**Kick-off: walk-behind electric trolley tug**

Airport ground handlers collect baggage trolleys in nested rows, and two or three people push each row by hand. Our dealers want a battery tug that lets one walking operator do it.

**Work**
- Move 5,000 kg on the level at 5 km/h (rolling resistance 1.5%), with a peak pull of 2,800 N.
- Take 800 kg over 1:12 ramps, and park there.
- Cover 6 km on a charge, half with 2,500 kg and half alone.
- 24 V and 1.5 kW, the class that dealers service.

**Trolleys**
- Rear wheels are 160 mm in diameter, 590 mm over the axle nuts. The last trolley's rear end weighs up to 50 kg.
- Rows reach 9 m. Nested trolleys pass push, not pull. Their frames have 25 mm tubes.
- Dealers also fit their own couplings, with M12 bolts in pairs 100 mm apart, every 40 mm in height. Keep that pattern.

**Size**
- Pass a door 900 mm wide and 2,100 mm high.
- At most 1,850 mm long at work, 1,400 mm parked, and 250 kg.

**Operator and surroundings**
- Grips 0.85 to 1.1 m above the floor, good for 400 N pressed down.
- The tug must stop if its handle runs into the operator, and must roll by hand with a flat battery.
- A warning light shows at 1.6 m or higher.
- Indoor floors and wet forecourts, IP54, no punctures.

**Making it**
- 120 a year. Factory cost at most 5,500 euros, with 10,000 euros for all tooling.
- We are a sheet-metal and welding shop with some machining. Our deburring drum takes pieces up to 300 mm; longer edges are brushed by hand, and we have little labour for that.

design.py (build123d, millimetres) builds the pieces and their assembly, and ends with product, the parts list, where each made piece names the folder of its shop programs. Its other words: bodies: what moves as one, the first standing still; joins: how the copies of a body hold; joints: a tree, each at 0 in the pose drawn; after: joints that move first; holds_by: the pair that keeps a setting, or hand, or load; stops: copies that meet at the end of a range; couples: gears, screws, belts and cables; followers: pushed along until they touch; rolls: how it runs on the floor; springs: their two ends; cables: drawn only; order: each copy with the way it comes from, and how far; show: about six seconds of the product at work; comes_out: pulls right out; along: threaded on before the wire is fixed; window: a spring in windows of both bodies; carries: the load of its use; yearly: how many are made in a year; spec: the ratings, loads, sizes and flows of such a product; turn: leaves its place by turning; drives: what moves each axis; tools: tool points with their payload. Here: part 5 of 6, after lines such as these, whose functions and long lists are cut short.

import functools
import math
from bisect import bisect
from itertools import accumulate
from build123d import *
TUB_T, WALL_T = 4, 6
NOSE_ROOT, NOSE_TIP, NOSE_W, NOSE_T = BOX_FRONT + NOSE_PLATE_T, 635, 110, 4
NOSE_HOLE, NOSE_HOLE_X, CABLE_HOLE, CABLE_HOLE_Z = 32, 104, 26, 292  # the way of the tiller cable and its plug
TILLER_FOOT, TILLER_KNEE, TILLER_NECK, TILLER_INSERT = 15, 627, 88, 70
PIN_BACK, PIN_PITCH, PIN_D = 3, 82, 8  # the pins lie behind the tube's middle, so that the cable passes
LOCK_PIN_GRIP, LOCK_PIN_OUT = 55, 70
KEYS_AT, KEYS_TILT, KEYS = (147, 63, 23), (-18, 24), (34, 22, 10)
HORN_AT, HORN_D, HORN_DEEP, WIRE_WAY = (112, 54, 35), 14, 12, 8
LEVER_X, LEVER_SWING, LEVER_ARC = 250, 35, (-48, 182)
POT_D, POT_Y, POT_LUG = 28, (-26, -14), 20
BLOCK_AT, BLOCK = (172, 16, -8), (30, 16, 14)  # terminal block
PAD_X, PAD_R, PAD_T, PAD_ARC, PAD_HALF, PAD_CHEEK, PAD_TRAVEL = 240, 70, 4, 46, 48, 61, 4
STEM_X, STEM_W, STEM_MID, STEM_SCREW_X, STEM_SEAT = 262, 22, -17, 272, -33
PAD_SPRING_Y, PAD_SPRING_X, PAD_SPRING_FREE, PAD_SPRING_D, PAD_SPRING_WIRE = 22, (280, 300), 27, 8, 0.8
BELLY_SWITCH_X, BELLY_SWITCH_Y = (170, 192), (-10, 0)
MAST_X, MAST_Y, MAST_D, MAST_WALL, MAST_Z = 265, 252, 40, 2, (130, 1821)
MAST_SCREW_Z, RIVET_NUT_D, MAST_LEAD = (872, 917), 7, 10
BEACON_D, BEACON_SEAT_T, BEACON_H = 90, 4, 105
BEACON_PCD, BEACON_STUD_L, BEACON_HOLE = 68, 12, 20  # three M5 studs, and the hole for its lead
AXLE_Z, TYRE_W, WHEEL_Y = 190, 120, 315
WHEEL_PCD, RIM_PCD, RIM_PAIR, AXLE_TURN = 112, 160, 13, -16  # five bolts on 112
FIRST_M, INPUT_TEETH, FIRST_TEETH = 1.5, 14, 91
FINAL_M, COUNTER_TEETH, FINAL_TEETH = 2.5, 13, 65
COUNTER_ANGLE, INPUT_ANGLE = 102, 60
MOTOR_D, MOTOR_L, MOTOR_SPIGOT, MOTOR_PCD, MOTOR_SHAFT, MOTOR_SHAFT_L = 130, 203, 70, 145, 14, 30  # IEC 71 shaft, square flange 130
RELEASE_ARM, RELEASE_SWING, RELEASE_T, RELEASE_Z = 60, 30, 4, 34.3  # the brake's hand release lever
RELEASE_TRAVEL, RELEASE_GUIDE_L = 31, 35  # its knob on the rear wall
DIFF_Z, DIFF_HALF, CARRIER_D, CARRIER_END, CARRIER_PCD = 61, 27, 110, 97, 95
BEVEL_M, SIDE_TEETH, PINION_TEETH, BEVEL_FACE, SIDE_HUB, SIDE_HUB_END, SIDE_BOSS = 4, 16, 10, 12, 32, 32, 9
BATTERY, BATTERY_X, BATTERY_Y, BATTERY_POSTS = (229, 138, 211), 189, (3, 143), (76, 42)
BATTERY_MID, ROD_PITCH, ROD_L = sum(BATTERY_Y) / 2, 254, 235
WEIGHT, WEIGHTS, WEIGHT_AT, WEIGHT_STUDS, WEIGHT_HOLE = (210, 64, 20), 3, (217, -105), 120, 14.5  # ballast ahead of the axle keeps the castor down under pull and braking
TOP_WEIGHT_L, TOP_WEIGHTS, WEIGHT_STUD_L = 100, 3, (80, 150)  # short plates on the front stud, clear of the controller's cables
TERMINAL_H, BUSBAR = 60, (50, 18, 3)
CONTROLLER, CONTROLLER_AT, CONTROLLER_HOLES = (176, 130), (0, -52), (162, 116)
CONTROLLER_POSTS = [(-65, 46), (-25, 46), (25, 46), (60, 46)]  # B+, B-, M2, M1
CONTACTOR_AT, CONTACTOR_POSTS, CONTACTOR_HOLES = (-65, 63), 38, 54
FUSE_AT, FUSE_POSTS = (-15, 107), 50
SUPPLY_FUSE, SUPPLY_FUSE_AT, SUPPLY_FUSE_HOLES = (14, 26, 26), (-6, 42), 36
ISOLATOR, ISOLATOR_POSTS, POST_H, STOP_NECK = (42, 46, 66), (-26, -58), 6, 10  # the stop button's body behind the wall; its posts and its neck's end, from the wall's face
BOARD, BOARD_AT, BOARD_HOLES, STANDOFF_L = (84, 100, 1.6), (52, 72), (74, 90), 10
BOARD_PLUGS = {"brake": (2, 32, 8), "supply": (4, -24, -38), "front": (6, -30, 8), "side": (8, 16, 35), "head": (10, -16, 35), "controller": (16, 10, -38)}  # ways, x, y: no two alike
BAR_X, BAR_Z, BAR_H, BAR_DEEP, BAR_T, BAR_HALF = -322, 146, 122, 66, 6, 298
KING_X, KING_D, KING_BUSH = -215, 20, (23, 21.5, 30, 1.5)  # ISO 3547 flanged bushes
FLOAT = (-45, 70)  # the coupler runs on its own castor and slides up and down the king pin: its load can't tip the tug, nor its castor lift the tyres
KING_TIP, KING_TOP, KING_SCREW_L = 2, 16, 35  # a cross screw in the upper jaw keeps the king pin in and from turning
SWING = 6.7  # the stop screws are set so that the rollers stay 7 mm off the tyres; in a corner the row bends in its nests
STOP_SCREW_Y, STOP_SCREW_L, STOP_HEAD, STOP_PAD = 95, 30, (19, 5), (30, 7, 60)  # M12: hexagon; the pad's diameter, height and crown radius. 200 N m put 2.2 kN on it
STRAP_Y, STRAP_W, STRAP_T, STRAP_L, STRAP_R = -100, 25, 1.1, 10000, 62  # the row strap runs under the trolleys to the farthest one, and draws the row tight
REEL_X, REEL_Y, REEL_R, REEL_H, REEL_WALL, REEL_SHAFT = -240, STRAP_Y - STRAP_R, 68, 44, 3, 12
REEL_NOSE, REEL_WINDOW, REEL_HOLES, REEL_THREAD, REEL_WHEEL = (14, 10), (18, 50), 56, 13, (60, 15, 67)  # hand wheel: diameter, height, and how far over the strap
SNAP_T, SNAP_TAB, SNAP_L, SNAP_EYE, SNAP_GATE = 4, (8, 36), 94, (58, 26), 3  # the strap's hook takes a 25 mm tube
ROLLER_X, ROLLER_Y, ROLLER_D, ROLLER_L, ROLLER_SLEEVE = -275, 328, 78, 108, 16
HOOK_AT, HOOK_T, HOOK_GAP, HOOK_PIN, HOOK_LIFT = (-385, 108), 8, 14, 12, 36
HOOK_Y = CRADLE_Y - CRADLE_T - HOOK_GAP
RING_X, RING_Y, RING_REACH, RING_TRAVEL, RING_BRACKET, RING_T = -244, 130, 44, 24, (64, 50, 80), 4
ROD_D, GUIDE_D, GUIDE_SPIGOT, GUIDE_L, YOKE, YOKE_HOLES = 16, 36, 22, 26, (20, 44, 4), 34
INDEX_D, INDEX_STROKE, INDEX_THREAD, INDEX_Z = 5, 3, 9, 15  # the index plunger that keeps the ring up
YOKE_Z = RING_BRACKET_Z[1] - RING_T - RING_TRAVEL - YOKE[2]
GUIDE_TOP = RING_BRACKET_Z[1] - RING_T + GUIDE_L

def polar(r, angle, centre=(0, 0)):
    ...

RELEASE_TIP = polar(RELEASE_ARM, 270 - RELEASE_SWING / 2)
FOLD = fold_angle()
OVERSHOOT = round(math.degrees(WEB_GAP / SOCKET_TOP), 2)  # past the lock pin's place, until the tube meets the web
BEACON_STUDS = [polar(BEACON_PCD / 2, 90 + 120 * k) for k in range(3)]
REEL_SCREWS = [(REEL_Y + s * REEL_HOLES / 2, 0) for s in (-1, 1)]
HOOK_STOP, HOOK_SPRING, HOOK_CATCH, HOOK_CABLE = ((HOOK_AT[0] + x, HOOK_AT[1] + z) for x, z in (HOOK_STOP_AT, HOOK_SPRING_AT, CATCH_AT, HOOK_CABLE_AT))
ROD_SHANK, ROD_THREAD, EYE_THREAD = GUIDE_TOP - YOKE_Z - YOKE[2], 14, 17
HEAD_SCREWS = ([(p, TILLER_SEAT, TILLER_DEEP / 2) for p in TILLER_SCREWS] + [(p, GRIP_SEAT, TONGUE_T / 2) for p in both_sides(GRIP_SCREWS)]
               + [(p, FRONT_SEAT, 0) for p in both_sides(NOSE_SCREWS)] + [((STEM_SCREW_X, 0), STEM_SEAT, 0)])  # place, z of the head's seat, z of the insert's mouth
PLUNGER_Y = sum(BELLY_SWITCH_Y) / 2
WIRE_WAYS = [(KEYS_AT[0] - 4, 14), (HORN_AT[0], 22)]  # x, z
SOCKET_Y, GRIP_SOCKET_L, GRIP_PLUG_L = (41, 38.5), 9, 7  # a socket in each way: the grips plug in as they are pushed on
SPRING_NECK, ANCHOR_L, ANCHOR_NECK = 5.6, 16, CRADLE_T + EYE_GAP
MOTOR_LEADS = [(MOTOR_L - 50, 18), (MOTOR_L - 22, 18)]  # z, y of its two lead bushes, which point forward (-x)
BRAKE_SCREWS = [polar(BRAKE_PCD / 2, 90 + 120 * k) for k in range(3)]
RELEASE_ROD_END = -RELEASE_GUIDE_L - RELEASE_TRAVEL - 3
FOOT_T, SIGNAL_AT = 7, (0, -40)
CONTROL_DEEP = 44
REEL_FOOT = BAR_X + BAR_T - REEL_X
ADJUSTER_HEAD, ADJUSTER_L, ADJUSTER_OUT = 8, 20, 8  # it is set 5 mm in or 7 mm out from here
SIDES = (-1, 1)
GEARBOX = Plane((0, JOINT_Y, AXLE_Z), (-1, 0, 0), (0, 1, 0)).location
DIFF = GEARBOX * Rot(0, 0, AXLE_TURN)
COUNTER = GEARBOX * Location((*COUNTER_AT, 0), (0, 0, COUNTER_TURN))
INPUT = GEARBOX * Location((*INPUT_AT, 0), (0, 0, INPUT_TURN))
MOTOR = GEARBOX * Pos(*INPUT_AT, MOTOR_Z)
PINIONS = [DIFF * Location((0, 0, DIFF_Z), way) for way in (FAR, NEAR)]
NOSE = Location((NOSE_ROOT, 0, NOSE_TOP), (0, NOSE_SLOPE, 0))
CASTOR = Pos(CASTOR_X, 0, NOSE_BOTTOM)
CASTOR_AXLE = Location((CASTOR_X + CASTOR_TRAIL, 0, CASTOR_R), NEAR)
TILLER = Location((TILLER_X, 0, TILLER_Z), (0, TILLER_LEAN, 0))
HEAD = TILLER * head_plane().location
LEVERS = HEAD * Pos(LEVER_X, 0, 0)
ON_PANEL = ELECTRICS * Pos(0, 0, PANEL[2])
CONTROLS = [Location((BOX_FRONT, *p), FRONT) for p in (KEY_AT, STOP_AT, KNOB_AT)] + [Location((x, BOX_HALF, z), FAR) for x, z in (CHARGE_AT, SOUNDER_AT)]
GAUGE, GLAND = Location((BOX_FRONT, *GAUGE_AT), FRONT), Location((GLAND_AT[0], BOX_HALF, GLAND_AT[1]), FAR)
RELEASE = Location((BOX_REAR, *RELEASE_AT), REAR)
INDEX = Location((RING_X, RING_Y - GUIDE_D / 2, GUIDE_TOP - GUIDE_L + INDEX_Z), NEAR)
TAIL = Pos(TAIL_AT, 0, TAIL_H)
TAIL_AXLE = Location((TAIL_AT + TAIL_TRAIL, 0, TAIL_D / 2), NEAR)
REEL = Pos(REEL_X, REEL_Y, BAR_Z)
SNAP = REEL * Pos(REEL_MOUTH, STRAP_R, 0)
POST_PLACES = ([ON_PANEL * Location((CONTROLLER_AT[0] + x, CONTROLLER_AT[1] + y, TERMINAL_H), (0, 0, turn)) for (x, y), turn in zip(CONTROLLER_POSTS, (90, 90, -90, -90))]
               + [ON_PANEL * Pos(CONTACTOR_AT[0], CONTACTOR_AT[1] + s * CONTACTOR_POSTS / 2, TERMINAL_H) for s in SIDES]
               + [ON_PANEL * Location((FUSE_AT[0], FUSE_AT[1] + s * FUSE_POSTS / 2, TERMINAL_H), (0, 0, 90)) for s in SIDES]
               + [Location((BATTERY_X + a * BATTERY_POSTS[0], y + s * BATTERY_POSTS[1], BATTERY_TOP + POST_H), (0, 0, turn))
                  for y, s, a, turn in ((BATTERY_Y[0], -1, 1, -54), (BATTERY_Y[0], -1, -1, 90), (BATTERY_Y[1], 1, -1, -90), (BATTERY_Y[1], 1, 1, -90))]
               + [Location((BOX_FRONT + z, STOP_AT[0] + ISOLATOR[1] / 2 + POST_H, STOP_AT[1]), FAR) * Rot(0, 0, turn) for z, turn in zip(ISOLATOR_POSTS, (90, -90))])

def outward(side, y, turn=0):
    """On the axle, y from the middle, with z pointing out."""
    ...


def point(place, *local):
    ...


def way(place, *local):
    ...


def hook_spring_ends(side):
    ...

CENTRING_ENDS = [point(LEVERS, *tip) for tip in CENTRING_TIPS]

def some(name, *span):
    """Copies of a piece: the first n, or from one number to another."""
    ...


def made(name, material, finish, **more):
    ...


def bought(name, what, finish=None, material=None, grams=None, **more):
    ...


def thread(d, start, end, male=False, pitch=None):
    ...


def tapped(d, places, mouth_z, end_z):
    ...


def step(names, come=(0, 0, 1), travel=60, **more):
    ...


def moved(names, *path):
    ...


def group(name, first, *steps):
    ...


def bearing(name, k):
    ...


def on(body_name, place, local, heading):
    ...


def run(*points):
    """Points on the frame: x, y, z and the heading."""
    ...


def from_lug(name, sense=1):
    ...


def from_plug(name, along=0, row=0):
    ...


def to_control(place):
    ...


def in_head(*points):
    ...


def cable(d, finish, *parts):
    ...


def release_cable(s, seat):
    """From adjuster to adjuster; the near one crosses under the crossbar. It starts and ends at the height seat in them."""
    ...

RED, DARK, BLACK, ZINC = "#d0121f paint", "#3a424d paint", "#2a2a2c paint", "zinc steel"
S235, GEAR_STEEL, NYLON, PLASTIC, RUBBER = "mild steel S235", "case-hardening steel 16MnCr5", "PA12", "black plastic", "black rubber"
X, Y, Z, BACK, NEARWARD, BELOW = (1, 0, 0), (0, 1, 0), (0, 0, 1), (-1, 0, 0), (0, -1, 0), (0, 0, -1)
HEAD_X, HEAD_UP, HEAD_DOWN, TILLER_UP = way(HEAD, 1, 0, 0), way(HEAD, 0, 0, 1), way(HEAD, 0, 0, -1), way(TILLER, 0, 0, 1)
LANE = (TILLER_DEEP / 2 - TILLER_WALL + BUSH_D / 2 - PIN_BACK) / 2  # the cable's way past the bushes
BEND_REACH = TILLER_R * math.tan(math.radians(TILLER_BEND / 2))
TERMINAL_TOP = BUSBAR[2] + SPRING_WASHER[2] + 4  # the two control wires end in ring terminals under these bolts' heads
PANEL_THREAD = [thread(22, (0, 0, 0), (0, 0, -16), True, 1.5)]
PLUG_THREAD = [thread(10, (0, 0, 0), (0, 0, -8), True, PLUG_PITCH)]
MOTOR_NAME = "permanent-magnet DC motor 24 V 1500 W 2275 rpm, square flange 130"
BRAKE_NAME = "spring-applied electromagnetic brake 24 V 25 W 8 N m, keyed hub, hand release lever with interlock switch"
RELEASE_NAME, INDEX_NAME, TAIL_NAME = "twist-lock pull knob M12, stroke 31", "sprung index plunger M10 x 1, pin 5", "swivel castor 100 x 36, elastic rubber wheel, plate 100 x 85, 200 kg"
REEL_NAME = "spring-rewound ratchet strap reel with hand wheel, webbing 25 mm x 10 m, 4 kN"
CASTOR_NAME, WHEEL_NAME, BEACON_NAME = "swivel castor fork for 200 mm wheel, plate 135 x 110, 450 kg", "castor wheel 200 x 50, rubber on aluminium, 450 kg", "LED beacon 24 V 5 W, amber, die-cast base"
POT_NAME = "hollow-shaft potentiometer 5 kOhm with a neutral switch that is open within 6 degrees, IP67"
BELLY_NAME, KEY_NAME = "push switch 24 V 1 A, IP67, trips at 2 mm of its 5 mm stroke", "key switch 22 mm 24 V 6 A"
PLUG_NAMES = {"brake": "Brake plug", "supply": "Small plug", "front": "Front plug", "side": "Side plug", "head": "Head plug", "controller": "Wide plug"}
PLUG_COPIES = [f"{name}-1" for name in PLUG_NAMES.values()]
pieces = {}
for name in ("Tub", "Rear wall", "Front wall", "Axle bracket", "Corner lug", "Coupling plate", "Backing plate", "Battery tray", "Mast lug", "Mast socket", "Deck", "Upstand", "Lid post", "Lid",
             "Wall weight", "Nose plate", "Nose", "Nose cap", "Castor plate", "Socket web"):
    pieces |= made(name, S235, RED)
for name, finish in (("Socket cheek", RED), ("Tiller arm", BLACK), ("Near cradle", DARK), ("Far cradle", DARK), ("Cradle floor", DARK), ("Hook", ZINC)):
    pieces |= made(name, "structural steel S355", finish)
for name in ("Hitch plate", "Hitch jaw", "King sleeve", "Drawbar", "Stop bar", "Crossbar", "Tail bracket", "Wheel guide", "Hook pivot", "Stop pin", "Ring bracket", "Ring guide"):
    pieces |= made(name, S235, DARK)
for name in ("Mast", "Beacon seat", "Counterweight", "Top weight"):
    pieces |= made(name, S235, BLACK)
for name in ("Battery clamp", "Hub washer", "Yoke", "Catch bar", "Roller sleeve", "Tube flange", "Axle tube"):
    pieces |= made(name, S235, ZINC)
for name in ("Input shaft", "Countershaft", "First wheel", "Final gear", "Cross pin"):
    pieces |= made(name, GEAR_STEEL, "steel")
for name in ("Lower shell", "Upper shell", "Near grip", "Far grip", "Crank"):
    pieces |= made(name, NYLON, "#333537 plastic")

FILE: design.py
for entry in (
        made("Pull rod", S235, ZINC, threads=[thread(8, (0, 0, -ROD_THREAD), (0, 0, -2), True), thread(10, (0, 0, ROD_SHANK), (0, 0, ROD_SHANK - EYE_THREAD - 3))]),
        made("Lid gasket", "foam", RUBBER), made("Deck gasket", "foam", RUBBER), made("Gear case", "aluminium A356", "aluminium"), made("Gear cover", "aluminium A356", "aluminium"),
        made("Carrier", "steel C45", "steel"), made("Axle housing", "steel C45", ZINC), made("Hub", "steel C45", ZINC), made("King pin", "steel C45", "chrome"),
        made("Near half shaft", "alloy steel 42CrMo4", "blackened steel"), made("Far half shaft", "alloy steel 42CrMo4", "blackened steel"),
        made("Rim half", "steel DC01", "#c2c4c4 paint"), made("Tiller bush", "phosphor bronze", "bronze"), made("Lever shaft", "stainless steel 304", "stainless steel"),
        made("Near lever", NYLON, "#35b56a plastic"), made("Far lever", NYLON, "#35b56a plastic"), made("Belly pad", NYLON, "#e02a30 plastic"),
        made("Pad spring", "stainless steel 304", "stainless steel"), made("Guard roller", "acetal (POM)", "white plastic"),
        made("Electrics panel", "aluminium 5052-H32", "aluminium"), made("Busbar", "copper", "copper"), made("Interface board", "FR4", "green plastic"),

        bought("Motor", MOTOR_NAME, BLACK, "steel", 9000, threads=tapped(5, BRAKE_SCREWS, MOTOR_L, MOTOR_L - 12)),
        bought("Motor rotor", MOTOR_NAME, "steel", "steel", 5500),
        bought("Brake", BRAKE_NAME, ZINC, "steel", 1700), bought("Brake disc", BRAKE_NAME, "steel", "steel", 200), bought("Brake lever", BRAKE_NAME, ZINC, "steel", 40),
        bought("Release guide", RELEASE_NAME, ZINC, "steel", 32, threads=[thread(12, (0, 0, 0), (0, 0, -RELEASE_GUIDE_L), True)]), bought("Release knob", RELEASE_NAME, PLASTIC, "steel", 35),
        bought("Side gear", "forged differential bevel gear, module 4, 16 teeth, case-hardened", "steel", "steel", 220),
        bought("Bevel pinion", "forged differential bevel pinion, module 4, 10 teeth, case-hardened", "steel", "steel", 70),
        bought("Side washer", "thrust washer 32 x 45 x 1", "bronze", "phosphor bronze", 7), bought("Pinion washer", "thrust washer 14 x 26 x 1", "bronze", "phosphor bronze", 3),
        *[bought(f"{name} bearing {side}", f"BEARING {number}") for name, number in (("Pinion", 6202), ("Input", 6005), ("Counter", 6204), ("Wheel", 6205), ("Castor", 6201)) for side in ("inner", "outer")],
        bought("Carrier bearing inner", "ball bearing 6007, 35 x 62 x 14", "steel", "steel", 50), bought("Carrier bearing outer", "ball bearing 6007, 35 x 62 x 14", "steel", "steel", 105),
        # the pinion, input, wheel and castor bearings are sealed and greased (2RS), and the input seal is packed with grease; the shaft seals' rubber rims are 0.3 oversize
        bought("Input seal", "shaft seal DIN 3760 25 x 40 x 7", RUBBER, "rubber NBR", 9), bought("Axle seal", "shaft seal DIN 3760 32 x 45 x 7", RUBBER, "rubber NBR", 12),
        bought("O-ring", "ORING 46x2", RUBBER, "rubber NBR"), bought("Circlip", "internal circlip DIN 472 52 x 2", "blackened steel", "spring steel", 8, flexible=True),
        bought("Motor key", "parallel key DIN 6885 5 x 5 x 18", "steel", "steel", 3), bought("Wheel key", "parallel key DIN 6885 8 x 7 x 18", "steel", "steel", 7),
        bought("Hub key", "parallel key DIN 6885 8 x 7 x 50", "steel", "steel", 21),
        *[bought(name, "screw plug DIN 910 M10 x 1 with sealing ring", ZINC, "steel", 12, threads=PLUG_THREAD) for name in ("Drain plug", "Level plug")],
        bought("Breather", "breather plug M10 x 1", "brass", "brass", 12, threads=PLUG_THREAD),
        bought("Tyre", "solid tyre 15 x 4.5-8, 800 kg", "#343230 rubber", "rubber NR", 9300),
        bought("Castor top", CASTOR_NAME, ZINC, "steel", 900), bought("Castor fork", CASTOR_NAME, ZINC, "steel", 1200),
        bought("Castor wheel", WHEEL_NAME, "aluminium", "aluminium", 900), bought("Castor tyre", WHEEL_NAME, "#343434 rubber", "rubber NR", 750),
        bought("Tail top", TAIL_NAME, ZINC, "steel", 260), bought("Tail fork", TAIL_NAME, ZINC, "steel", 340), bought("Tail wheel", TAIL_NAME, "#343434 rubber", "rubber NR", 350),
        bought("King bush", "flanged plain bush ISO 3547 20 x 23 x 21.5, PTFE-lined bronze", "bronze", "phosphor bronze", 22),
        bought("Stop screw", "adjustable stop screw M12 x 30 with a crowned polyamide pad 30 mm, 8 kN", PLASTIC, "steel", 42, threads=[thread(12, (0, 0, 0), (0, 0, -STOP_SCREW_L), True)]),
        bought("Strap reel", REEL_NAME, BLACK, "aluminium", 750, threads=[thread(8, (REEL_FOOT, y - REEL_Y, z), (REEL_FOOT + REEL_THREAD, y - REEL_Y, z)) for y, z in REEL_SCREWS]),
        bought("Strap spool", REEL_NAME, PLASTIC, "steel", 650), bought("Strap hook", "flat snap hook for 25 mm webbing, 4 kN", ZINC, "steel", 80),
        bought("Index plunger", INDEX_NAME, "stainless steel", "stainless steel 304", 10, threads=[thread(10, (0, 0, 0), (0, 0, -INDEX_THREAD), True, 1)]),
        bought("Index pin", INDEX_NAME, PLASTIC, "stainless steel 304", 8),
        bought("Castor spacer", "spacer sleeve 12 x 16 x 36", ZINC, "steel", 24),
        bought("Tiller spacer", "spacer sleeve 5.3 x 8 x 25", ZINC, "steel", 6), bought("Pad spacer", "spacer sleeve 5.3 x 8 x 15", ZINC, "steel", 3),
        bought("Lock pin", "ball lock pin 8 x 55", "stainless steel", "stainless steel", 34),  # its two locking balls stand out behind the far cheek
        *[bought(name, f"hexagon bolt ISO 4014 M{d} x {length}", ZINC, "steel", grams, threads=[thread(d, (0, 0, threaded - length), (0, 0, -length), True)])
          for name, d, length, threaded, grams in (("Pivot bolt", 8, 70, 22, 33), ("Castor axle", 12, 90, 30, 94), ("Roller bolt", 10, 140, 32, 96))],
        bought("Throttle pot", POT_NAME, PLASTIC, "PBT-GF30", 12), bought("Throttle rotor", POT_NAME, "white plastic", "acetal (POM)", 2),
        bought("Belly switch", BELLY_NAME, PLASTIC, "PBT-GF30", 6), bought("Belly plunger", BELLY_NAME, "white plastic", "acetal (POM)", 1),
        bought("Terminal block", "12-way gel-filled terminal block 24 V 4 A", "grey plastic", "PA6", 10),
        bought("Grip socket", "keyed round socket 8 mm, 3-pole, 24 V 3 A, IP67", PLASTIC, "PA6", 1), bought("Grip plug", "keyed round plug 8 mm, 3-pole, 24 V 3 A, IP67", PLASTIC, "PA6", 1),
        bought("Foot liner", "open ribbed tube insert 40 x 25 x 2", PLASTIC, "LDPE", 1),
        bought("Key pad", "sealed twin key switch 24 V 0.5 A", "#35b56a plastic", "PC", 12), bought("Horn key", "sealed push switch 14 mm 24 V 0.5 A", PLASTIC, "PC", 5),
        bought("Centring spring", "torsion spring 1.5 x 21, 6 turns, legs crossed and wound up 65 degrees", "stainless steel", "stainless steel 304", 6),
        bought("Spring dowel", "grooved pin with neck DIN 1469 C 8 x 20", ZINC, "steel", 7),
        bought("Anchor bolt", "spring anchor bolt M8 x 16, hexagon head, with neck", ZINC, "steel", 11, threads=[thread(8, (0, 0, 0), (0, 0, 1 - ANCHOR_NECK), True)]),
        bought("Hook spring", "extension spring 1.2 x 11, free length 88", "stainless steel", "stainless steel 304", 15),
        bought("Beacon base", BEACON_NAME, BLACK, "aluminium", 260, threads=[thread(5, (*p, -BEACON_STUD_L), (*p, 0), True) for p in BEACON_STUDS]),
        bought("Beacon lens", BEACON_NAME, "#f06a10 plastic", "PC", 90),
        bought("Battery", "AGM lead battery 12 V 55 Ah", "#45484c plastic", "ABS", 17700, threads=tapped(6, [(s * BATTERY_POSTS[0], BATTERY_POSTS[1]) for s in SIDES], BATTERY[2] + POST_H, BATTERY[2] + POST_H - 14)),
        bought("Controller", "permanent-magnet motor controller 24 V 200 A with brake output", "aluminium", "aluminium", 1300, threads=tapped(6, CONTROLLER_POSTS, TERMINAL_H, TERMINAL_H - 14)),
        bought("Contactor", "contactor 24 V 200 A", PLASTIC, "PBT-GF30", 380, threads=tapped(6, [(0, s * CONTACTOR_POSTS / 2) for s in SIDES], TERMINAL_H, TERMINAL_H - 14)),
        bought("Main fuse", "slow strip fuse DIN 43560 125 A 80 V in its holder", PLASTIC, "PBT-GF30", 110, threads=tapped(6, [(0, s * FUSE_POSTS / 2) for s in SIDES], TERMINAL_H, TERMINAL_H - 14)),
        bought("Cable lug", "crimp cable lug 25 mm2 M6", "tin", "copper", 14), bought("Spring washer", "spring washer DIN 127 M6", ZINC, "spring steel", 1),
        bought("Supply fuse", "blade fuse 15 A 32 V in its holder", PLASTIC, "PA6", 12), bought("Terminal boot", "push-on terminal boot for M6 and 25 mm2", RUBBER, "rubber EPDM", 7),
        *[bought(PLUG_NAMES[name], f"Mini-Fit Jr header and keyed plug, {ways}-way, 9 A", "white plastic", "PA6", ways) for name, (ways, _, _) in BOARD_PLUGS.items()],
        bought("Board spacer", "hexagon spacer M3 x 10, male and female", "brass", "brass", 2, threads=[thread(3, (0, 0, 0), (0, 0, -5), True), thread(3, (0, 0, STANDOFF_L), (0, 0, STANDOFF_L - 7))]),
        bought("Key switch", KEY_NAME, "chrome", "zinc", 70, threads=PANEL_THREAD), bought("Switch key", KEY_NAME, PLASTIC, "PA6", 8),
        bought("Stop button", "emergency battery disconnect switch 24 V 250 A with a 6 A auxiliary contact", PLASTIC, "PBT-GF30", 420,
               threads=[thread(22, (0, 0, -WALL_T), (0, 0, STOP_NECK), True, 1.5), thread(8, (0, 0, STOP_NECK), (0, 0, STOP_NECK - 12)),
                        *[thread(6, (0, ISOLATOR[1] / 2 + POST_H, z), (0, ISOLATOR[1] / 2 + POST_H - 14, z)) for z in ISOLATOR_POSTS]]),
        bought("Stop cap", "mushroom knob 36 mm with an M8 stem", "#e02a30 plastic", "PA6", 18, threads=[thread(8, (0, 0, STOP_NECK), (0, 0, 0), True)]),
        bought("Speed knob", "panel potentiometer 22 mm 100 kOhm with knob", PLASTIC, "PA6", 45, threads=PANEL_THREAD),
        bought("Charge socket", "charging socket 22 mm, 3-pole, 24 V 10 A, with cap", PLASTIC, "PA6", 35, threads=PANEL_THREAD),
        bought("Horn", "panel sounder 22 mm 24 V 50 mA, 100 dB, IP65", PLASTIC, "PA6", 30, threads=PANEL_THREAD),
        bought("Battery gauge", "battery gauge 52 mm 24 V", PLASTIC, "PC", 75, threads=[thread(52, (0, 0, 0), (0, 0, -18), True, 1.5)]),
        bought("Panel nut", "panel nut M22 x 1.5", PLASTIC, "PA6", 2, threads=[thread(22, (0, 0, 0), (0, 0, 5), pitch=1.5)]),
        bought("Vent", "filter vent M52 x 1.5, IP54", PLASTIC, "PA6", 16, threads=[thread(52, (0, 0, 0), (0, 0, -16), True, 1.5)]),
        bought("Top vent", "louvred filter vent for a 100 x 24 opening, IP54", PLASTIC, "PA6", 14),
        bought("Rivet nut", "blind rivet nut M5", ZINC, "steel", 2, threads=[thread(5, (0, 0, -4), (0, 0, -11))]),
        bought("Mast plug", "ribbed tube insert 40 x 2", PLASTIC, "LDPE", 8),
        bought("Cable adjuster", "Bowden cable adjuster M6", "brass", "brass", 4, threads=[thread(6, (0, 0, 0), (0, 0, -ADJUSTER_L), True)]),
        bought("Ring nut", "knurled ring nut M52 x 1.5", PLASTIC, "PA6", 9, threads=[thread(52, (0, 0, 0), (0, 0, 8), pitch=1.5)]),
        bought("Gland", "GLAND M12"), bought("Gland nut", "gland lock nut M12 x 1.5", PLASTIC, "PA6", 1, threads=[thread(12, (0, 0, 0), (0, 0, 3), pitch=1.5)]),
        bought("Grommet", "slit sleeve grommet 26 mm for 6 mm cable", RUBBER, "rubber EPDM", 5), bought("Nose grommet", "open grommet 32 mm", RUBBER, "rubber EPDM", 3),
        bought("Floor plug", "blanking plug 32 mm", RUBBER, "rubber NBR", 5),
        bought("Pull ring", "eye bolt DIN 580 M10", ZINC, "steel", 100, threads=[thread(10, (0, 0, 0), (0, 0, -EYE_THREAD), True)]),
        bought("Weld nut", "weld nut DIN 929 M8", "steel", S235, 6, threads=[thread(8, (0, 0, 0), (0, 0, 6.5))]),
        *[bought(name, f"weld stud ISO 13918 M12 x {length}", "steel", S235, round(0.8 * length), threads=[thread(12, (0, 0, length), (0, 0, length - 40), True)])
          for name, length in zip(("Weight stud", "Long weight stud"), WEIGHT_STUD_L)],
        bought("Cradle stud", "weld stud ISO 13918 M10 x 20", "steel", S235, 11, threads=[thread(10, (0, 0, 20), (0, 0, 3), True)]),
        bought("Panel stud", "weld stud ISO 13918 M6 x 18", "steel", S235, 4, threads=[thread(6, (0, 0, 18), (0, 0, 3), True)]),
        *[bought(name, what, "stainless steel") for name, what in {
            "Lid screw": "ISO7380 M6x12", "Mast screw": "ISO7380 M5x12"}.items()], bought("Wall screw", "ISO7380 M5x8", "blackened steel"),
        *[bought(name, what) for name, what in {
            "Case screw": "ISO4762 M6x20", "Case dowel": "ISO2338 6x16", "Brake screw": "ISO4762 M5x45", "Carrier screw": "ISO10642 M8x25",
            "Housing bolt": "ISO4017 M10x40", "Hub bolt": "ISO4017 M10x25", "Rim bolt": "ISO4017 M8x16", "Rim nut": "ISO7040 M8", "Wheel bolt": "ISO4017 M12x20",
            "Nose bolt": "ISO4017 M10x30", "Castor bolt": "ISO4017 M10x16", "Mast clamp screw": "ISO4762 M8x55", "Insert": "INSERT M5x8",
            "Tiller screw": "ISO4762 M5x35", "Head screw": "ISO4762 M5x25", "Pad screw": "ISO4762 M5x40", "Clamp rod": f"ROD M8x{ROD_L}",
            "Panel screw": "ISO4762 M5x12", "Terminal bolt": "ISO4017 M6x12", "Board screw": "ISO4762 M3x6", "Hitch bolt": "ISO4017 M12x25",
            "Hook clip": "DIN6799 10", "Tail screw": "ISO4762 M8x20", "Reel screw": "ISO4762 M8x16", "King pin screw": f"ISO4017 M6x{KING_SCREW_L}",
            **{f"Thin nut M{d}": f"ISO4035 M{d}" for d in (6, 8, 12)},
            **{f"Washer M{d}": f"ISO7089 M{d}" for d in (6, 8, 10, 12)}, **{f"Lock nut M{d}": f"ISO7040 M{d}" for d in (5, 6, 8, 10, 12)}}.items()]):
    pieces |= entry


def wheel_body(k, name):
    return [f"{name} half shaft-1", *[f"{n}-{k}" for n in ("Side gear", "Wheel bearing inner", "Hub key", "Hub", "Hub washer", "Hub bolt", "Tyre")],
            *some("Rim half", 2 * k - 1, 2 * k), *some("Rim bolt", 8 * k - 7, 8 * k), *some("Rim nut", 8 * k - 7, 8 * k), *some("Wheel bolt", 5 * k - 4, 5 * k)]


def axle_end(k, name, out):
    """One side's housing, half shaft, bearing and hub."""
    return [group(f"housing {k}", f"Axle housing-{k}", step(f"O-ring-{k}", [-v for v in out], 20)), step(f"@housing {k}", out), step(some("Housing bolt", 4 * k - 3, 4 * k), out),
            step(f"{name} half shaft-1", out, 460), step(f"Axle seal-{k}", out, 110), step(bearing("Wheel", k), out, 100), step(f"Circlip-{k}", out, 90),
            step(f"Hub key-{k}", way(outward(out[1], 0, AXLE_TURN), 1, 0, 0), 30), step(f"Hub-{k}", out, 90), step(f"Hub washer-{k}", out), step(f"Hub bolt-{k}", out),
            group(f"wheel {k}", f"Rim half-{2 * k - 1}", step(f"Tyre-{k}", out, 130), step(f"Rim half-{2 * k}", out, 80), step(some("Rim bolt", 8 * k - 7, 8 * k), out),
                  step(some("Rim nut", 8 * k - 7, 8 * k), [-v for v in out])),
            step(f"@wheel {k}", out, 130), step(some("Wheel bolt", 5 * k - 4, 5 * k), out)]


def cradle_steps(k, name, inward):
    out = [-v for v in inward]
    return [group(f"cradle {k}", f"{name} cradle-1", step(some("Cradle stud", 4 * k - 3, 4 * k), X, 20), step(f"Cradle floor-{k}", BELOW, 90),
                  step([f"Hook pivot-{k}", f"Stop pin-{k}", f"Wheel guide-{k}"], inward, 40),
                  group(f"hook {k}", f"Hook-{k}", step(f"Catch bar-{k}", inward, 20), step(f"Spring dowel-{k}", out, 30)), step(f"Anchor bolt-{k}", out, 40), step(f"Thin nut M8-{k}", inward, 30),
                  step(f"Hook spring-{k}", inward, 40), step(f"@hook {k}", inward, 40), step(f"Hook clip-{k}", BACK, 25)),
            step(f"@cradle {k}", BACK), step(some("Lock nut M10", 4 * k - 3, 4 * k), X, 30),
            step(f"Thin nut M6-{2 * k - 1}", X, 10), step(f"Cable adjuster-{2 * k - 1}", X, 25)]


product = {
    "name": "Pedestrian electric tug with baggage trolley coupler",
    "yearly": 120,
    "pieces": pieces,
    "bodies": {
        "frame": ["Tub-1"],
        "carrier": ["Final gear-1", "Carrier-1", "Cross pin-1", *some("Carrier screw", 6), *some("Pinion washer", 2), *some("Side washer", 2), *some("Carrier bearing inner", 2)],
        "near wheel": wheel_body(1, "Near"), "far wheel": wheel_body(2, "Far"),
        "upper pinion": ["Bevel pinion-1"], "lower pinion": ["Bevel pinion-2"],
        "countershaft": ["Countershaft-1", "First wheel-1", "Wheel key-1", *some("Counter bearing inner", 2)],
        "input shaft": ["Input shaft-1", "Pinion bearing inner-1", "Input bearing inner-1"], "rotor": ["Motor rotor-1", *some("Motor key", 2), "Brake disc-1"],
        "castor fork": ["Castor fork-1", "Castor axle-1", "Lock nut M12-1", "Castor spacer-1", *some("Castor bearing inner", 2)],
        "castor wheel": ["Castor wheel-1", "Castor tyre-1", *some("Castor bearing outer", 2)],
        "tiller": ["Tiller arm-1", *some("Tiller bush", 2), "Lower shell-1", "Upper shell-1", "Near grip-1", "Far grip-1", *some("Insert", len(HEAD_SCREWS)), *some("Tiller screw", 4), *some("Head screw", 6),
                   *some("Tiller spacer", 4), "Pad spacer-1", "Foot liner-1", *some("Grip socket", 4), *some("Grip plug", 4),
                   "Throttle pot-1", "Centring spring-1", *some("Pad spring", 2), "Pad screw-1", "Belly switch-1", "Terminal block-1", *some("Key pad", 2), *some("Horn key", 2)],
        "lock pin": ["Lock pin-1"],
        "levers": ["Lever shaft-1", "Near lever-1", "Far lever-1", "Crank-1", "Throttle rotor-1"],
        "belly pad": ["Belly pad-1"], "plunger": ["Belly plunger-1"],
        "brake lever": ["Brake lever-1"], "release knob": ["Release knob-1"],
        "coupler": ["Crossbar-1", "Drawbar-1", "King sleeve-1", "Stop bar-1", "Near cradle-1", "Far cradle-1", *some("Cradle stud", 8), *some("Lock nut M10", 10), *some("Thin nut M12", 2, 3),
                    "Tail bracket-1", "Tail top-1", *some("Tail screw", 4), *some("Lock nut M8", 7, 10), "Strap reel-1",
                    "Ring bracket-1", "Ring guide-1", "Index plunger-1", *some("Cable adjuster", 4), *some("Thin nut M6", 4),
                    *[c for n in ("King bush", "Stop screw", "Reel screw", "Cradle floor", "Wheel guide", "Hook pivot", "Stop pin", "Hook clip", "Anchor bolt", "Thin nut M8", "Hook spring",
                                  "Roller sleeve", "Roller bolt") for c in some(n, 2)]],
        "tail fork": ["Tail fork-1"], "tail wheel": ["Tail wheel-1"],
        "strap spool": ["Strap spool-1"], "strap hook": ["Strap hook-1"],
        "near hook": ["Hook-1", "Catch bar-1", "Spring dowel-1"], "far hook": ["Hook-2", "Catch bar-2", "Spring dowel-2"],
        "pull ring": ["Pull rod-1", "Yoke-1", "Lock nut M8-6", "Pull ring-1"], "index pin": ["Index pin-1"],
        "near roller": ["Guard roller-1"], "far roller": ["Guard roller-2"],
    },
    "joins": [
        # MIG fillets, tight all round the box; the studs are drawn-arc welded
        *[[n, "Tub-1", "weld"] for n in ["Rear wall-1", "Front wall-1", "Battery tray-1", *some("Axle bracket", 2), *some("Corner lug", 4), *some("Weld nut", 2), "Weight stud-1", "Long weight stud-1",
                                         *some("Panel stud", 4), *some("Mast lug", 2)]],
        ["Coupling plate-1", "Rear wall-1", "weld"], *[[n, "Front wall-1", "weld"] for n in ("Backing plate-1", "Wall weight-1")], *[[n, "Mast socket-1", "weld"] for n in some("Mast lug", 2)],
        *[[n, "Deck-1", "weld"] for n in some("Lid post", 6) + some("Upstand", 2)], ["Upstand-1", "Upstand-2", "weld"], *[[f"Top vent-{k}", f"Upstand-{k}", "glue"] for k in (1, 2)],
        ["Lid gasket-1", "Lid-1", "glue"], ["Deck gasket-1", "Deck-1", "glue"],
        *[[n, "Nose-1", "weld"] for n in ("Nose plate-1", "Castor plate-1", "Nose cap-1")], *[[cheek, n, "weld"] for cheek in some("Socket cheek", 2) for n in ("Castor plate-1", "Nose-1", "Socket web-1")],
        ["Beacon seat-1", "Mast-1", "weld"],
        *[[n, "Hitch plate-1", "weld"] for n in some("Hitch jaw", 2)], ["Ring guide-1", "Ring bracket-1", "weld"],
        *[[n, "Crossbar-1", "weld"] for n in ("Drawbar-1", "Tail bracket-1", "Ring bracket-1")], *[[n, "Drawbar-1", "weld"] for n in ("King sleeve-1", "Stop bar-1")],
        *[[n, f"{side} cradle-1", "weld"] for k, side in ((1, "Near"), (2, "Far"))
          for n in [f"Cradle floor-{k}", f"Wheel guide-{k}", f"Hook pivot-{k}", f"Stop pin-{k}", *some("Cradle stud", 4 * k - 3, 4 * k)]],
        *[[f"Catch bar-{k}", f"Hook-{k}", "weld"] for k in (1, 2)], *[[n, "King sleeve-1", "press"] for n in some("King bush", 2)],
        # Screws in tapped metal get threadlocker, the dowels and the axle tube retaining compound, the gear cover flange sealant; the case is filled with 1.1 l of gear oil, to the level plug
        *[[n, "Gear case-1", "press"] for n in [*some("Case dowel", 2), "Input seal-1"]], ["Axle tube-1", "Tube flange-1", "press"], ["First wheel-1", "Countershaft-1", "press"],
        ["Pinion bearing inner-1", "Input shaft-1", "press"], ["Input bearing inner-1", "Input shaft-1", "press"],
        *[[n, "Countershaft-1", "press"] for n in some("Counter bearing inner", 2)], ["Carrier bearing inner-1", "Final gear-1", "press"], ["Carrier bearing inner-2", "Carrier-1", "press"],
        *[[f"Axle seal-{k}", f"Axle housing-{k}", "press"] for k in (1, 2)], *[[n, "Castor wheel-1", "press"] for n in some("Castor bearing outer", 2)],
        *[[n, "Tiller arm-1", "press"] for n in [*some("Tiller bush", 2), "Foot liner-1"]], *[[n, "Upper shell-1", "press"] for n in some("Insert", len(HEAD_SCREWS))],  # the knurled inserts are melted in
        ["Crank-1", "Lever shaft-1", "press"],
        *[[f"{n}-{k}", f"{side} grip-1", "glue"] for n in ("Key pad", "Horn key") for k, side in ((1, "Near"), (2, "Far"))],  # bedded in adhesive sealant, for IP54
        *[[n, "Upper shell-1", "glue"] for n in some("Grip socket", 4)], *[[n, f"{side} grip-1", "glue"] for k, side in ((1, "Near"), (3, "Far")) for n in some("Grip plug", k, k + 1)],
        *[[f"Terminal boot-{k}", f"Terminal bolt-{8 + k}", "press"] for k in range(1, 7)],
        *[[f"Spring dowel-{k}", f"Hook-{k}", "press"] for k in (1, 2)], ["Grommet-1", "Backing plate-1", "press"], ["Nose grommet-1", "Nose-1", "press"], ["Floor plug-1", "Tub-1", "press"],
        ["Mast plug-1", "Mast-1", "press"], *[[n, "Mast-1", "crimp"] for n in some("Rivet nut", 2)],
        *[[n, "Interface board-1", "solder"] for n in PLUG_COPIES],  # only the header is soldered, and the plug latches on it
    ],
    "joints": [
        {"name": "drive axle", "type": "hinge", "on": "frame", "moves": "carrier", "at": [0, 0, AXLE_Z], "axis": Y},
        {"name": "countershaft", "type": "hinge", "on": "frame", "moves": "countershaft", "at": point(COUNTER), "axis": Y},
        {"name": "input shaft", "type": "hinge", "on": "frame", "moves": "input shaft", "at": point(INPUT), "axis": Y},
        {"name": "rotor", "type": "hinge", "on": "frame", "moves": "rotor", "at": point(MOTOR), "axis": Y},
        {"name": "differential", "type": "hinge", "on": "carrier", "moves": "near wheel", "at": point(DIFF), "axis": Y},
        {"name": "far wheel", "type": "hinge", "on": "carrier", "moves": "far wheel", "at": point(DIFF, 0, 0, CARRIER_END), "axis": Y},
        *[{"name": name, "type": "hinge", "on": "carrier", "moves": name, "at": point(place), "axis": way(place, 0, 0, 1)} for name, place in zip(("upper pinion", "lower pinion"), PINIONS)],
        {"name": "castor swivel", "type": "hinge", "on": "frame", "moves": "castor fork", "at": point(CASTOR), "axis": Z},
        {"name": "castor wheel", "type": "hinge", "on": "castor fork", "moves": "castor wheel", "at": point(CASTOR_AXLE), "axis": Y},
        {"name": "lock pin", "type": "slide", "on": "frame", "moves": "lock pin", "at": point(TILLER, -PIN_BACK, 0, PIN_PITCH), "axis": NEARWARD, "range": [0, LOCK_PIN_OUT], "comes_out": True},
        {"name": "tiller fold", "type": "hinge", "on": "frame", "moves": "tiller", "at": point(TILLER, -PIN_BACK, 0, 0), "axis": NEARWARD, "range": [-OVERSHOOT, FOLD],
         "after": {"lock pin": LOCK_PIN_OUT}, "holds_by": ["Lock pin-1", "Tiller bush-2"]},
        {"name": "thumb levers", "type": "hinge", "on": "tiller", "moves": "levers", "at": point(LEVERS), "axis": Y, "range": [-LEVER_SWING, LEVER_SWING]},
        *[{"name": name, "type": "slide", "on": "tiller", "moves": name, "at": point(HEAD, x, y, STEM_MID), "axis": way(HEAD, -1, 0, 0), "range": [0, PAD_TRAVEL]}
          for name, x, y in (("belly pad", STEM_SCREW_X, 0), ("plunger", BELLY_SWITCH_X[1], PLUNGER_Y))],
        {"name": "brake release", "type": "slide", "on": "frame", "moves": "release knob", "at": point(RELEASE), "axis": BACK, "range": [0, RELEASE_TRAVEL], "holds_by": ["Release knob-1", "Release guide-1"]},
        {"name": "brake lever", "type": "hinge", "on": "frame", "moves": "brake lever", "at": point(MOTOR, 0, 0, MOTOR_L + RELEASE_Z), "axis": Y, "range": [0, RELEASE_SWING]},
        {"name": "king pin", "type": "turn-slide", "on": "frame", "moves": "coupler", "at": [KING_X, 0, BAR_Z], "axis": Z, "range": {"turn": [-SWING, SWING], "slide": list(FLOAT)},
         "holds_by": "load"},  # the ground sets the coupler's height through its castor: up at a ramp's foot and over a gutter, down behind a crest
        {"name": "tail swivel", "type": "hinge", "on": "coupler", "moves": "tail fork", "at": point(TAIL), "axis": Z},
        {"name": "tail wheel", "type": "hinge", "on": "tail fork", "moves": "tail wheel", "at": point(TAIL_AXLE), "axis": Y},
        {"name": "row strap", "type": "slide", "on": "coupler", "moves": "strap hook", "at": point(SNAP), "axis": BACK, "range": [0, STRAP_L], "comes_out": True},
        {"name": "strap spool", "type": "hinge", "on": "coupler", "moves": "strap spool", "at": point(REEL), "axis": Z, "holds_by": ["Strap spool-1", "Strap reel-1"]},
        {"name": "pull ring", "type": "slide", "on": "coupler", "moves": "pull ring", "at": [RING_X, RING_Y, GUIDE_TOP], "axis": Z, "range": [0, RING_TRAVEL]},
        {"name": "hold-open pin", "type": "slide", "on": "coupler", "moves": "index pin", "at": point(INDEX), "axis": Y, "range": [0, INDEX_STROKE], "after": {"pull ring": RING_TRAVEL}},
        *[{"name": name, "type": "hinge", "on": "coupler", "moves": name, "at": [HOOK_AT[0], s * HOOK_Y, HOOK_AT[1]], "axis": NEARWARD, "range": [0, HOOK_LIFT]} for name, s in (("near hook", -1), ("far hook", 1))],
        *[{"name": name, "type": "hinge", "on": "coupler", "moves": name, "at": [ROLLER_X, s * ROLLER_Y, BAR_Z], "axis": Z} for name, s in (("near roller", -1), ("far roller", 1))],
    ],
    "stops": [
        {"joint": "tiller fold", "at": -OVERSHOOT, "between": ["Tiller arm-1", "Socket web-1"]}, {"joint": "tiller fold", "at": FOLD, "between": ["Tiller arm-1", "Lid-1"]},
        {"joint": "thumb levers", "at": LEVER_SWING, "between": ["Crank-1", "Upper shell-1"]}, {"joint": "thumb levers", "at": -LEVER_SWING, "between": ["Crank-1", "Lower shell-1"]},
        *[{"joint": "belly pad", "at": at, "between": ["Belly pad-1", "Pad spacer-1"]} for at in (0, PAD_TRAVEL)],
        *[{"joint": "brake release", "at": at, "between": ["Release knob-1", "Release guide-1"]} for at in (0, RELEASE_TRAVEL)],
        *[{"joint": "king pin.turn", "at": -s * SWING, "between": [f"Stop screw-{k}", "Hitch plate-1"]} for k, s in enumerate(SIDES, 1)],
        *[{"joint": "king pin.slide", "at": at, "between": [f"King bush-{k}", f"Hitch jaw-{k}"]} for k, at in enumerate(FLOAT, 1)],
        {"joint": "row strap", "at": 0, "between": ["Strap hook-1", "Strap reel-1"]},
        *[{"joint": "hold-open pin", "at": at, "between": ["Index pin-1", "Index plunger-1"]} for at in (0, INDEX_STROKE)],
        {"joint": "pull ring", "at": 0, "between": ["Pull ring-1", "Ring guide-1"]}, {"joint": "pull ring", "at": RING_TRAVEL, "between": ["Yoke-1", "Ring guide-1"]},
        *[{"joint": name, "at": 0, "between": [f"Hook-{k}", f"Stop pin-{k}"]} for k, name in ((1, "near hook"), (2, "far hook"))],
    ],
    "couples": [
        {"follows": "countershaft", "drive": "drive axle", "ratio": -FINAL_TEETH / COUNTER_TEETH, "between": ["Countershaft-1", "Final gear-1"]},
        {"follows": "input shaft", "drive": "countershaft", "ratio": -FIRST_TEETH / INPUT_TEETH, "between": ["Input shaft-1", "First wheel-1"]},
        {"follows": "rotor", "drive": "input shaft", "ratio": 1, "between": ["Motor key-1", "Input shaft-1"]},
        {"follows": "upper pinion", "drive": "differential", "ratio": SIDE_TEETH / PINION_TEETH, "between": ["Bevel pinion-1", "Side gear-1"]},
        {"follows": "lower pinion", "drive": "differential", "ratio": SIDE_TEETH / PINION_TEETH, "between": ["Bevel pinion-2", "Side gear-1"]},
        {"follows": "far wheel", "drive": "upper pinion", "ratio": -PINION_TEETH / SIDE_TEETH, "between": ["Side gear-2", "Bevel pinion-1"]},
        *[{"follows": name, "drive": "pull ring", "ratio": HOOK_LIFT / RING_TRAVEL, "cable": True} for name in ("near hook", "far hook")],  # the wires only pull: a trolley's wheel opens a hook with the ring at rest
        {"follows": "brake lever", "drive": "brake release", "ratio": RELEASE_SWING / RELEASE_TRAVEL, "cable": True},
        {"follows": "strap spool", "drive": "row strap", "ratio": math.degrees(1 / STRAP_R), "cable": True},  # at the full coil's radius
    ],
    "followers": [{"joint": "plunger", "between": ["Belly plunger-1", "Belly pad-1"], "toward": -1}],
    # 6.3 N m rated and 17.5 N m at 200 A, times 32.5, less 6% in the gears; 2275 rpm gives 5 km/h
    "drives": [{"joint": "drive axle", "by": ["Motor-1", "Motor rotor-1"], "rated": 190, "peak": 535, "speed": 420, "brake": True}],
    "rolls": {"along": X, "wheels": [["drive axle", "Tyre-1"], ["drive axle", "Tyre-2"], ["castor wheel", "Castor tyre-1"], ["tail wheel", "Tail wheel-1"]], "driven_by": "drive axle"},
    "springs": [
        {"copy": "Centring spring-1", "from": ["tiller", CENTRING_ENDS[0]], "to": ["levers", CENTRING_ENDS[1]], "window": True},
        *[{"copy": f"Pad spring-{k}", "from": ["tiller", point(HEAD, PAD_SPRING_X[0], s * PAD_SPRING_Y, STEM_MID)], "to": ["belly pad", point(HEAD, PAD_SPRING_X[1], s * PAD_SPRING_Y, STEM_MID)]}
          for k, s in ((1, -1), (2, 1))],
        *[{"copy": f"Hook spring-{k}", "from": ["coupler", hook_spring_ends(s)[0]], "to": [name, hook_spring_ends(s)[1]]} for k, s, name in ((1, -1, "near hook"), (2, 1, "far hook"))],
    ],
    # Power rail, 24 V, 75 A rated, 200 A peak, 25 mm2: two batteries in series - stop button - 125 A slow fuse - busbar - contactor - busbar - controller B+; M1, M2 to the motor; B- to the battery.
    # The stop button is the battery disconnect: with it pressed only the six posts under the boots are live.
    # Control rail, 24 V, 2 A: main fuse's load post - 15 A supply fuse - 16 AWG, 105 C wire - 4 A fuse on the interface board - key switch - the stop button's auxiliary contact.
    # These two contacts carry the contactor's coil (0.5 A), the brake (1 A), the gauge and the controller's key input themselves. The controller's outputs switch the returns of brake and contactor,
    # and across each coil a diode in series with a 24 V, 1,500 W suppressor diode takes its energy (25 W at most) and lets it drop out fast.
    # The brake's hand release opens its coil's circuit, so that the controller won't drive.
    # Light rail, 24 V, 0.3 A, 1 A fuse behind the key and the stop: tiller head, horn (0.05 A) and beacon (0.2 A).
    # Throttle potentiometer with its neutral switch, belly switch and key pads: terminal block - 10-core tiller cable - board - 14-core cable - controller; the speed knob's three leads join them on the board.
    # The horn keys feed the horn through the tiller cable and the board. No encoder and no fan.
    # Charging rail, 24 V, 8 A, 10 A fuse: charge socket - board - supply wires. The socket's third pole goes to the controller, which won't drive while the plug is in.
    "cables": [
        cable(9, "red rubber", from_lug("plus"), from_lug("stop in", -1)),
        cable(9, "red rubber", from_lug("stop out"), run((256, -122, 413, -0.66, -0.74, 0.1)), from_lug("fuse", -1)),
        cable(9, "red rubber", from_lug("link near"), run((BATTERY_X - BATTERY_POSTS[0], BATTERY_MID, 301, 0, 1, 0)), from_lug("link far", -1)),
        cable(9, RUBBER, from_lug("minus"), run((258, BATTERY_MID, 300, -0.15, -1, 0), (240, -30, 292, -0.05, -1, -0.1), (244, -108, 279, 0.03, -1, -0.2)), from_lug("B-", -1)),
        *[cable(9, RUBBER, from_lug(name), run((x, -134.5, 156, 0, 1, -1), (x, -111, 146, 0, 1, 0), (x, -87.5, 156, 0, 1, 1), (x, -78, 180, 0, 0, 1), (x, -78, 270, 0, 0, 1), (x - 3, -35, 325, -0.1, 1, 0.5), (x - 16, y - 40, 366, -0.5, 1, 0.2)),
                [on("frame", MOTOR, (-104, lead[1], lead[0]), (1, 0, 0)), on("frame", MOTOR, (-74, lead[1], lead[0]), (1, 0, 0))])
          for name, x, y, lead in (("M1", 160, 93, MOTOR_LEADS[0]), ("M2", 195, 121, MOTOR_LEADS[1]))],
        cable(3, "red rubber", [on("frame", POST_PLACES[6], (0, 0, TERMINAL_TOP), (0, 0, 1))], run((230, -129, 285, -0.3, 0, -1), (226, -146, 270, 0, -1, 0)),
              [on("frame", ON_PANEL, (SUPPLY_FUSE_AT[0], SUPPLY_FUSE_AT[1] + 10, SUPPLY_FUSE[2]), (0, 0, -1))]),
        cable(3, "red rubber", from_plug("supply", -2), run((210, -160, 251, 1, 0, 0)), [on("frame", ON_PANEL, (SUPPLY_FUSE_AT[0], SUPPLY_FUSE_AT[1] - 10, SUPPLY_FUSE[2]), (0, 0, -1))]),

        cable(3, RUBBER, from_plug("supply", 2), run((194, -145, 249, 0.3, 1, -0.3), (222, -120, 229, 1, 0, -0.8)), [on("frame", POST_PLACES[1], (0, 0, TERMINAL_TOP), (0, 0, -1))]),
        cable(4, RUBBER, from_plug("controller", -13), run((192, -158, 240, 1, 0, -0.3), (234, -168, 240, 1, -0.2, 0.3)), [on("frame", ON_PANEL, (CONTACTOR_AT[0] + 19, 40, 40), (-1, 0, 0))]),
        cable(2.5, RUBBER, from_plug("front", -4, 2), run((204, -163, 318, 0.1, 0, 1), (226, -174, 372, 1, -0.3, 0.2), (256, -180, 362, 1, 0, -0.8)), to_control(CONTROLS[0] * Pos(4, 0, 0))),
        cable(2.5, RUBBER, [on("frame", CONTROLS[0], (-4, 0, -CONTROL_DEEP), (0, 0, -1))], run((278, -177, 367, 0, 0.3, 1), (282, -162, 380, 0.2, 1, 0)),
              [on("frame", CONTROLS[1], (-ISOLATOR[0] / 2, -14, -50), (1, 0, 0))]),
        cable(2.5, RUBBER, from_plug("front", -4, -2), run((212, -136, 312, 0.5, 1, 0.7), (238, -121, 329, 1, 0, 0.1)), [on("frame", CONTROLS[1], (13, 12, -WALL_T - ISOLATOR[2]), (0, 0, 1))]),
        cable(4, RUBBER, from_plug("front"), run((208, -90, 304, 0.2, 1, 0.15), (224, 30, 326, 0.1, 1, 0.15), (244, 130, 334, 0.3, 1, 0)), to_control(GAUGE)),
        cable(4, RUBBER, from_plug("front", 4), run((204, -70, 294, 0.1, 1, 0), (214, 30, 302, 0.3, 1, 0.15), (250, 96, 321, 1, 0.6, 0.3)), to_control(CONTROLS[2])),
        cable(5, RUBBER, from_plug("side", -6), run((178, -50, 340, 0.15, 1, 0)), to_control(CONTROLS[3])),
        cable(4, RUBBER, from_plug("side", 6), run((136, -60, 324, -0.05, 1, 0)), to_control(CONTROLS[4])),
        cable(4, RUBBER, from_plug("brake"), run((128, -110, 302, -0.3, 1, 0.15), (92, -20, 322, -0.2, 1, 0.2), (76, 130, 346, -0.2, 1, 0.2)), [on("frame", MOTOR, (-58, 0, MOTOR_L + 22), (1, 0, 0))]),
        cable(6, RUBBER, from_plug("controller"), run((172, -136, 234, 0.5, 0.7, -1), (200, -98, 186, 0.45, 0.3, -1), (216, -114, 135, 0.2, -1, -0.7)),
              [on("frame", ON_PANEL, (CONTROLLER_AT[0] + SIGNAL_AT[0], CONTROLLER_AT[1] + SIGNAL_AT[1], 56), (0, 0, -1))]),
        cable(5, RUBBER, from_plug("side"), run((146, -60, 312, 0, 1, -0.1), (192, 130, 298, 0.25, 1, -0.1)), [on("frame", GLAND, (0, 0, z), (0, 0, 1)) for z in (-14, 24)],
              run((211, 276, 258, 0.15, 0, -1), (216, 272, 118, 0.05, -0.1, -1), (241, 266, 93, 1, -0.2, 0), (MAST_X, MAST_Y + MAST_LEAD, MAST_Z[0] - 9, 0, 0, 1), (MAST_X, MAST_Y + MAST_LEAD, 430, 0, 0, 1),
                  (MAST_X, MAST_Y, 700, 0, 0, 1), (MAST_X, MAST_Y, MAST_Z[1] + BEACON_SEAT_T, 0, 0, 1))),
        cable(6, RUBBER, from_plug("head"), run((190, -100, 326, 0.25, 1, 0), (236, -14, 312, 1, 0.6, -0.45), (300, 0, CABLE_HOLE_Z, 1, 0, 0), (NOSE_ROOT + 5, 0, CABLE_HOLE_Z, 1, 0, 0),
                                                (402, 0, 266, 1, 0, -0.1)), [on("frame", TILLER, (LANE, 0, -52), (0, 0, 1))],
              [on("tiller", TILLER, (x, 0, z), (0, 0, 1)) for x, z in ((LANE, -TILLER_FOOT + 3), (LANE, PIN_PITCH + 15), (0, 300), (0, TILLER_KNEE - BEND_REACH))],
              in_head((BEND_REACH - TILLER_NECK, 0, 0, 1, 0, 0), (TILLER_INSERT + 8, 0, 0, 1, 0, 0), (BLOCK_AT[0] - BLOCK[0] / 2, BLOCK_AT[1] - 3, -4.5, 1, 0, 0))),
        cable(3, RUBBER, in_head((LEVER_X - POT_D / 2, -20, 0, -1, 0, 0), (212, -17, 6, -1, 0.3, 0.3), (186, 1, 14, -0.6, 1, 0), (BLOCK_AT[0] + 5, BLOCK_AT[1], BLOCK_AT[2] + BLOCK[2] / 2, 0, 0, -1))),
        *[cable(1.6, RUBBER, in_head((BELLY_SWITCH_X[0], PLUNGER_Y + k, -11.5, -1, 0, 0), (160, PLUNGER_Y + k + 1, -2, 0, 0.2, 1), (160 + k, 4, 7, 0, 1, 0), (160 + k, BLOCK_AT[1] - 4, BLOCK_AT[2] + BLOCK[2] / 2, 0, 0, -1)))
          for k in SIDES],
        *[cable(1.6, RUBBER, in_head((x + k, s * (y - GRIP_SOCKET_L), z, 0, -s, 0), (end - 12, s * lane + BLOCK_AT[1] + k - 1, z, 1, 0, 0), (end, s * lane + BLOCK_AT[1] + k, BLOCK_AT[2] + BLOCK[2] / 2, 0, 0, -1)))
          for s in SIDES for k in SIDES for (x, z), y, end, lane in zip(WIRE_WAYS, SOCKET_Y, (172, 166), (5, 2))],
        *[cable(1.6, RUBBER, in_head((x + k, s * (y + GRIP_PLUG_L), z, 0, s, 0), (x + k, s * end, z, 0, s, 0)))
          for s in SIDES for k in SIDES for (x, z), y, end in zip(WIRE_WAYS, SOCKET_Y, (KEYS_AT[1] - 7, HORN_AT[1] - 3))],
        cable(1.5, "steel", [on("brake lever", MOTOR, (*RELEASE_TIP, MOTOR_L + RELEASE_Z + RELEASE_T / 2), (1, 0, 0)), on("release knob", RELEASE, (0, 0, RELEASE_ROD_END), (0, 0, 1))]),
        *[cable(2, "steel", [[name, [round(HOOK_CABLE[0], 1), s * (HOOK_Y - HOOK_T - 1), round(HOOK_CABLE[1], 1)], [1, -s * 0.1, 0]]], release_cable(s, -ADJUSTER_L - 1),
                [["pull ring", [RING_X, RING_Y + s * YOKE_HOLES / 2, YOKE_Z + YOKE[2]], Z]]) for name, s in (("near hook", -1), ("far hook", 1))],  # Z-bend ends
        *[cable(5, RUBBER, release_cable(s, 2)) for s in SIDES],  # the Bowden sheaths
        cable(STRAP_T, "black fabric", [on("strap spool", REEL, (0, 0, 0), X), on("coupler", REEL, (0, STRAP_R, 0), BACK), on("strap hook", SNAP, (SNAP_TAB[0], 0, 0), BACK)]),  # the row strap, from the spool's core
    ],
    "order": [
        {"put": ["Tub-1"]},
        step([*some("Weld nut", 2), "Weight stud-1", "Long weight stud-1"], Z, 340), step(some("Panel stud", 4), Y), step("Axle bracket-1", Y), step("Axle bracket-2", NEARWARD, 20), step("Battery tray-1", Z, 340),
        group("rear", "Rear wall-1", step("Coupling plate-1", BACK)), step("@rear", BACK), group("front", "Front wall-1", step(["Backing plate-1", "Wall weight-1"], BACK)), step("@front", X),
        step(some("Corner lug", 4)), step(some("Mast lug", 2), Y), step("Mast socket-1", Y),
        group("nose", "Castor plate-1", step(some("Socket cheek", 2)), step("Nose-1", TILLER_UP, 220), step("Socket web-1", TILLER_UP, 100), step("Nose plate-1", BACK),
              step("Nose cap-1", way(NOSE, 1, 0, 0), 10), step("Nose grommet-1", way(NOSE, 0, 0, 1), 10)),
        step("@nose", X), step(some("Washer M10", 6), X, 20), step(some("Nose bolt", 6), X, 40), step("Grommet-1", BACK, 30), step("Floor plug-1", BELOW, 15), step(some("Wall screw", 2), X, 15),
        group("castor wheel", ["Castor wheel-1", "Castor tyre-1"], step(bearing("Castor", 1), Y, 30), step("Castor spacer-1", NEARWARD), step(bearing("Castor", 2), NEARWARD, 30)),
        step(["Castor top-1", "Castor fork-1"], BELOW), *[moved([f"Castor bolt-{k}", f"Castor bolt-{k + 2}"], (0, 0, -16.5), (0, s * 60, 0)) for k, s in enumerate(SIDES, 1)],
        step("@castor wheel", BELOW, 130), step("Castor axle-1", NEARWARD, 100), step("Lock nut M12-1", Y, 30),
        step(some("Vent", 2), BACK, 25), step(some("Ring nut", 2, 3), X, 25), step(["Release guide-1", "Release knob-1"], BACK, 75), step("Thin nut M12-1", X, 70),
        group("transaxle", "Gear case-1", step(some("Case dowel", 2), NEARWARD, 20), step("Input seal-1", Y, 25),
              group("input", "Input shaft-1", step(bearing("Input", 1), Y, 40)),
              group("motor", ["Motor-1", "Motor rotor-1"], step(some("Motor key", 2), way(INPUT, 1, 0, 0), 15), step(["Brake-1", "Brake disc-1", "Brake lever-1"], Y, 40), step(some("Brake screw", 3), Y)),
              step("@input", NEARWARD, 100),
              group("differential", "Carrier-1", step("Side washer-2", NEARWARD, 70), step("Side gear-2", NEARWARD, 70), step(some("Pinion washer", 2), NEARWARD),
                    step(some("Bevel pinion", 2), NEARWARD), step("Cross pin-1", way(PINIONS[0], 0, 0, 1), 120), step("Side gear-1", NEARWARD, 40), step("Side washer-1", NEARWARD, 20),
                    step("Final gear-1", NEARWARD, 40), step(some("Carrier screw", 6), NEARWARD, 40), step(bearing("Carrier", 2), Y, 30)),
              group("counter", "Countershaft-1", step("Wheel key-1", way(COUNTER, 1, 0, 0), 20), step("First wheel-1", NEARWARD, 45), step(bearing("Counter", 1), NEARWARD, 25),
                    step(bearing("Counter", 2), Y, 25)),
              # the final gear lies between the first wheel and the countershaft's inner bearing, so the two are meshed from the side and lowered as a set
              group("gear set", "@differential", step("@counter", way(GEARBOX, *polar(1, COUNTER_ANGLE), 0), 70)),
              step("@gear set", NEARWARD, 130), step(bearing("Pinion", 1), NEARWARD, 20), step(bearing("Carrier", 1), NEARWARD, 30),
              step("Gear cover-1", NEARWARD, 40), step(some("Case screw", 10) + ["Drain plug-1", "Level plug-1", "Breather-1"], NEARWARD, 30),
              step("@motor", Y), step(some("Case screw", 11, 14), Y, 30),
              group("tube", "Axle tube-1", step("Tube flange-1", Y, 30), step("O-ring-3", NEARWARD, 20)), step("@tube", Y, 30)),
        moved("@transaxle", (45, 0, 0), (0, 0, 320)),
        *axle_end(1, "Near", NEARWARD), *axle_end(2, "Far", Y),
        group("electrics", "Electrics panel-1", step(["Controller-1", "Contactor-1", "Main fuse-1", "Supply fuse-1"], Y), step(some("Panel screw", 8), Y, 70), step(some("Board spacer", 4), Y, 20),
              group("board", "Interface board-1", step(PLUG_COPIES, Y, 20)), step("@board", Y, 30), step(some("Board screw", 6), Y, 30),
              step(some("Busbar", 2) + some("Cable lug", 4), Y, 20), step(some("Spring washer", 8), Y, 20), step(some("Terminal bolt", 8), Y, 20)),
        moved("@electrics", (0, 38, 0), (-4, 0, 0), (0, 0, 330)), *[moved(some(name, 4), (0, 110, 0), (0, 0, 330)) for name in ("Washer M6", "Lock nut M6")],
        *[step(name, Z, 340) for name in some("Counterweight", WEIGHTS) + some("Top weight", TOP_WEIGHTS)], step(some("Washer M12", 2), Z, 30), step(some("Lock nut M12", 2, 3), Z, 30),
        step(["Key switch-1", "Switch key-1"], X), step(["Speed knob-1", "Battery gauge-1"], X), step(["Charge socket-1", "Horn-1", "Gland-1"], Y),
        step(["Panel nut-1", "Panel nut-3", "Ring nut-1"], BACK, 45), step([*some("Panel nut", 4, 5), "Gland nut-1"], NEARWARD, 45),
        moved("Stop button-1", (-WALL_T - STOP_NECK - 0.5, 0, 0), (0, 0, 80)), step("Panel nut-2", X, 40), step("Stop cap-1", X, 20),
        step(some("Cable lug", 9, 10), Y, 20), step(some("Spring washer", 13, 14), Y, 20), step(some("Terminal bolt", 13, 14), Y, 20), step(some("Terminal boot", 5, 6), Y, 25),
        moved("Battery-2", (0, 0, 26), (0, -140, 0), (0, 0, 320)), step("Battery-1", Z, 340),
        step(some("Clamp rod", 2), Z, 340), *[moved(names, (0, 0, 25), (3, 0, 0), (0, 0, 160)) for names in ("Battery clamp-1", some("Washer M8", 2, 3), some("Lock nut M8", 4, 5))],
        step(some("Cable lug", 5, 8), Z, 30), step(some("Spring washer", 9, 12), Z, 30), step(some("Terminal bolt", 9, 12), Z, 30), step(some("Terminal boot", 4), Z, 25),
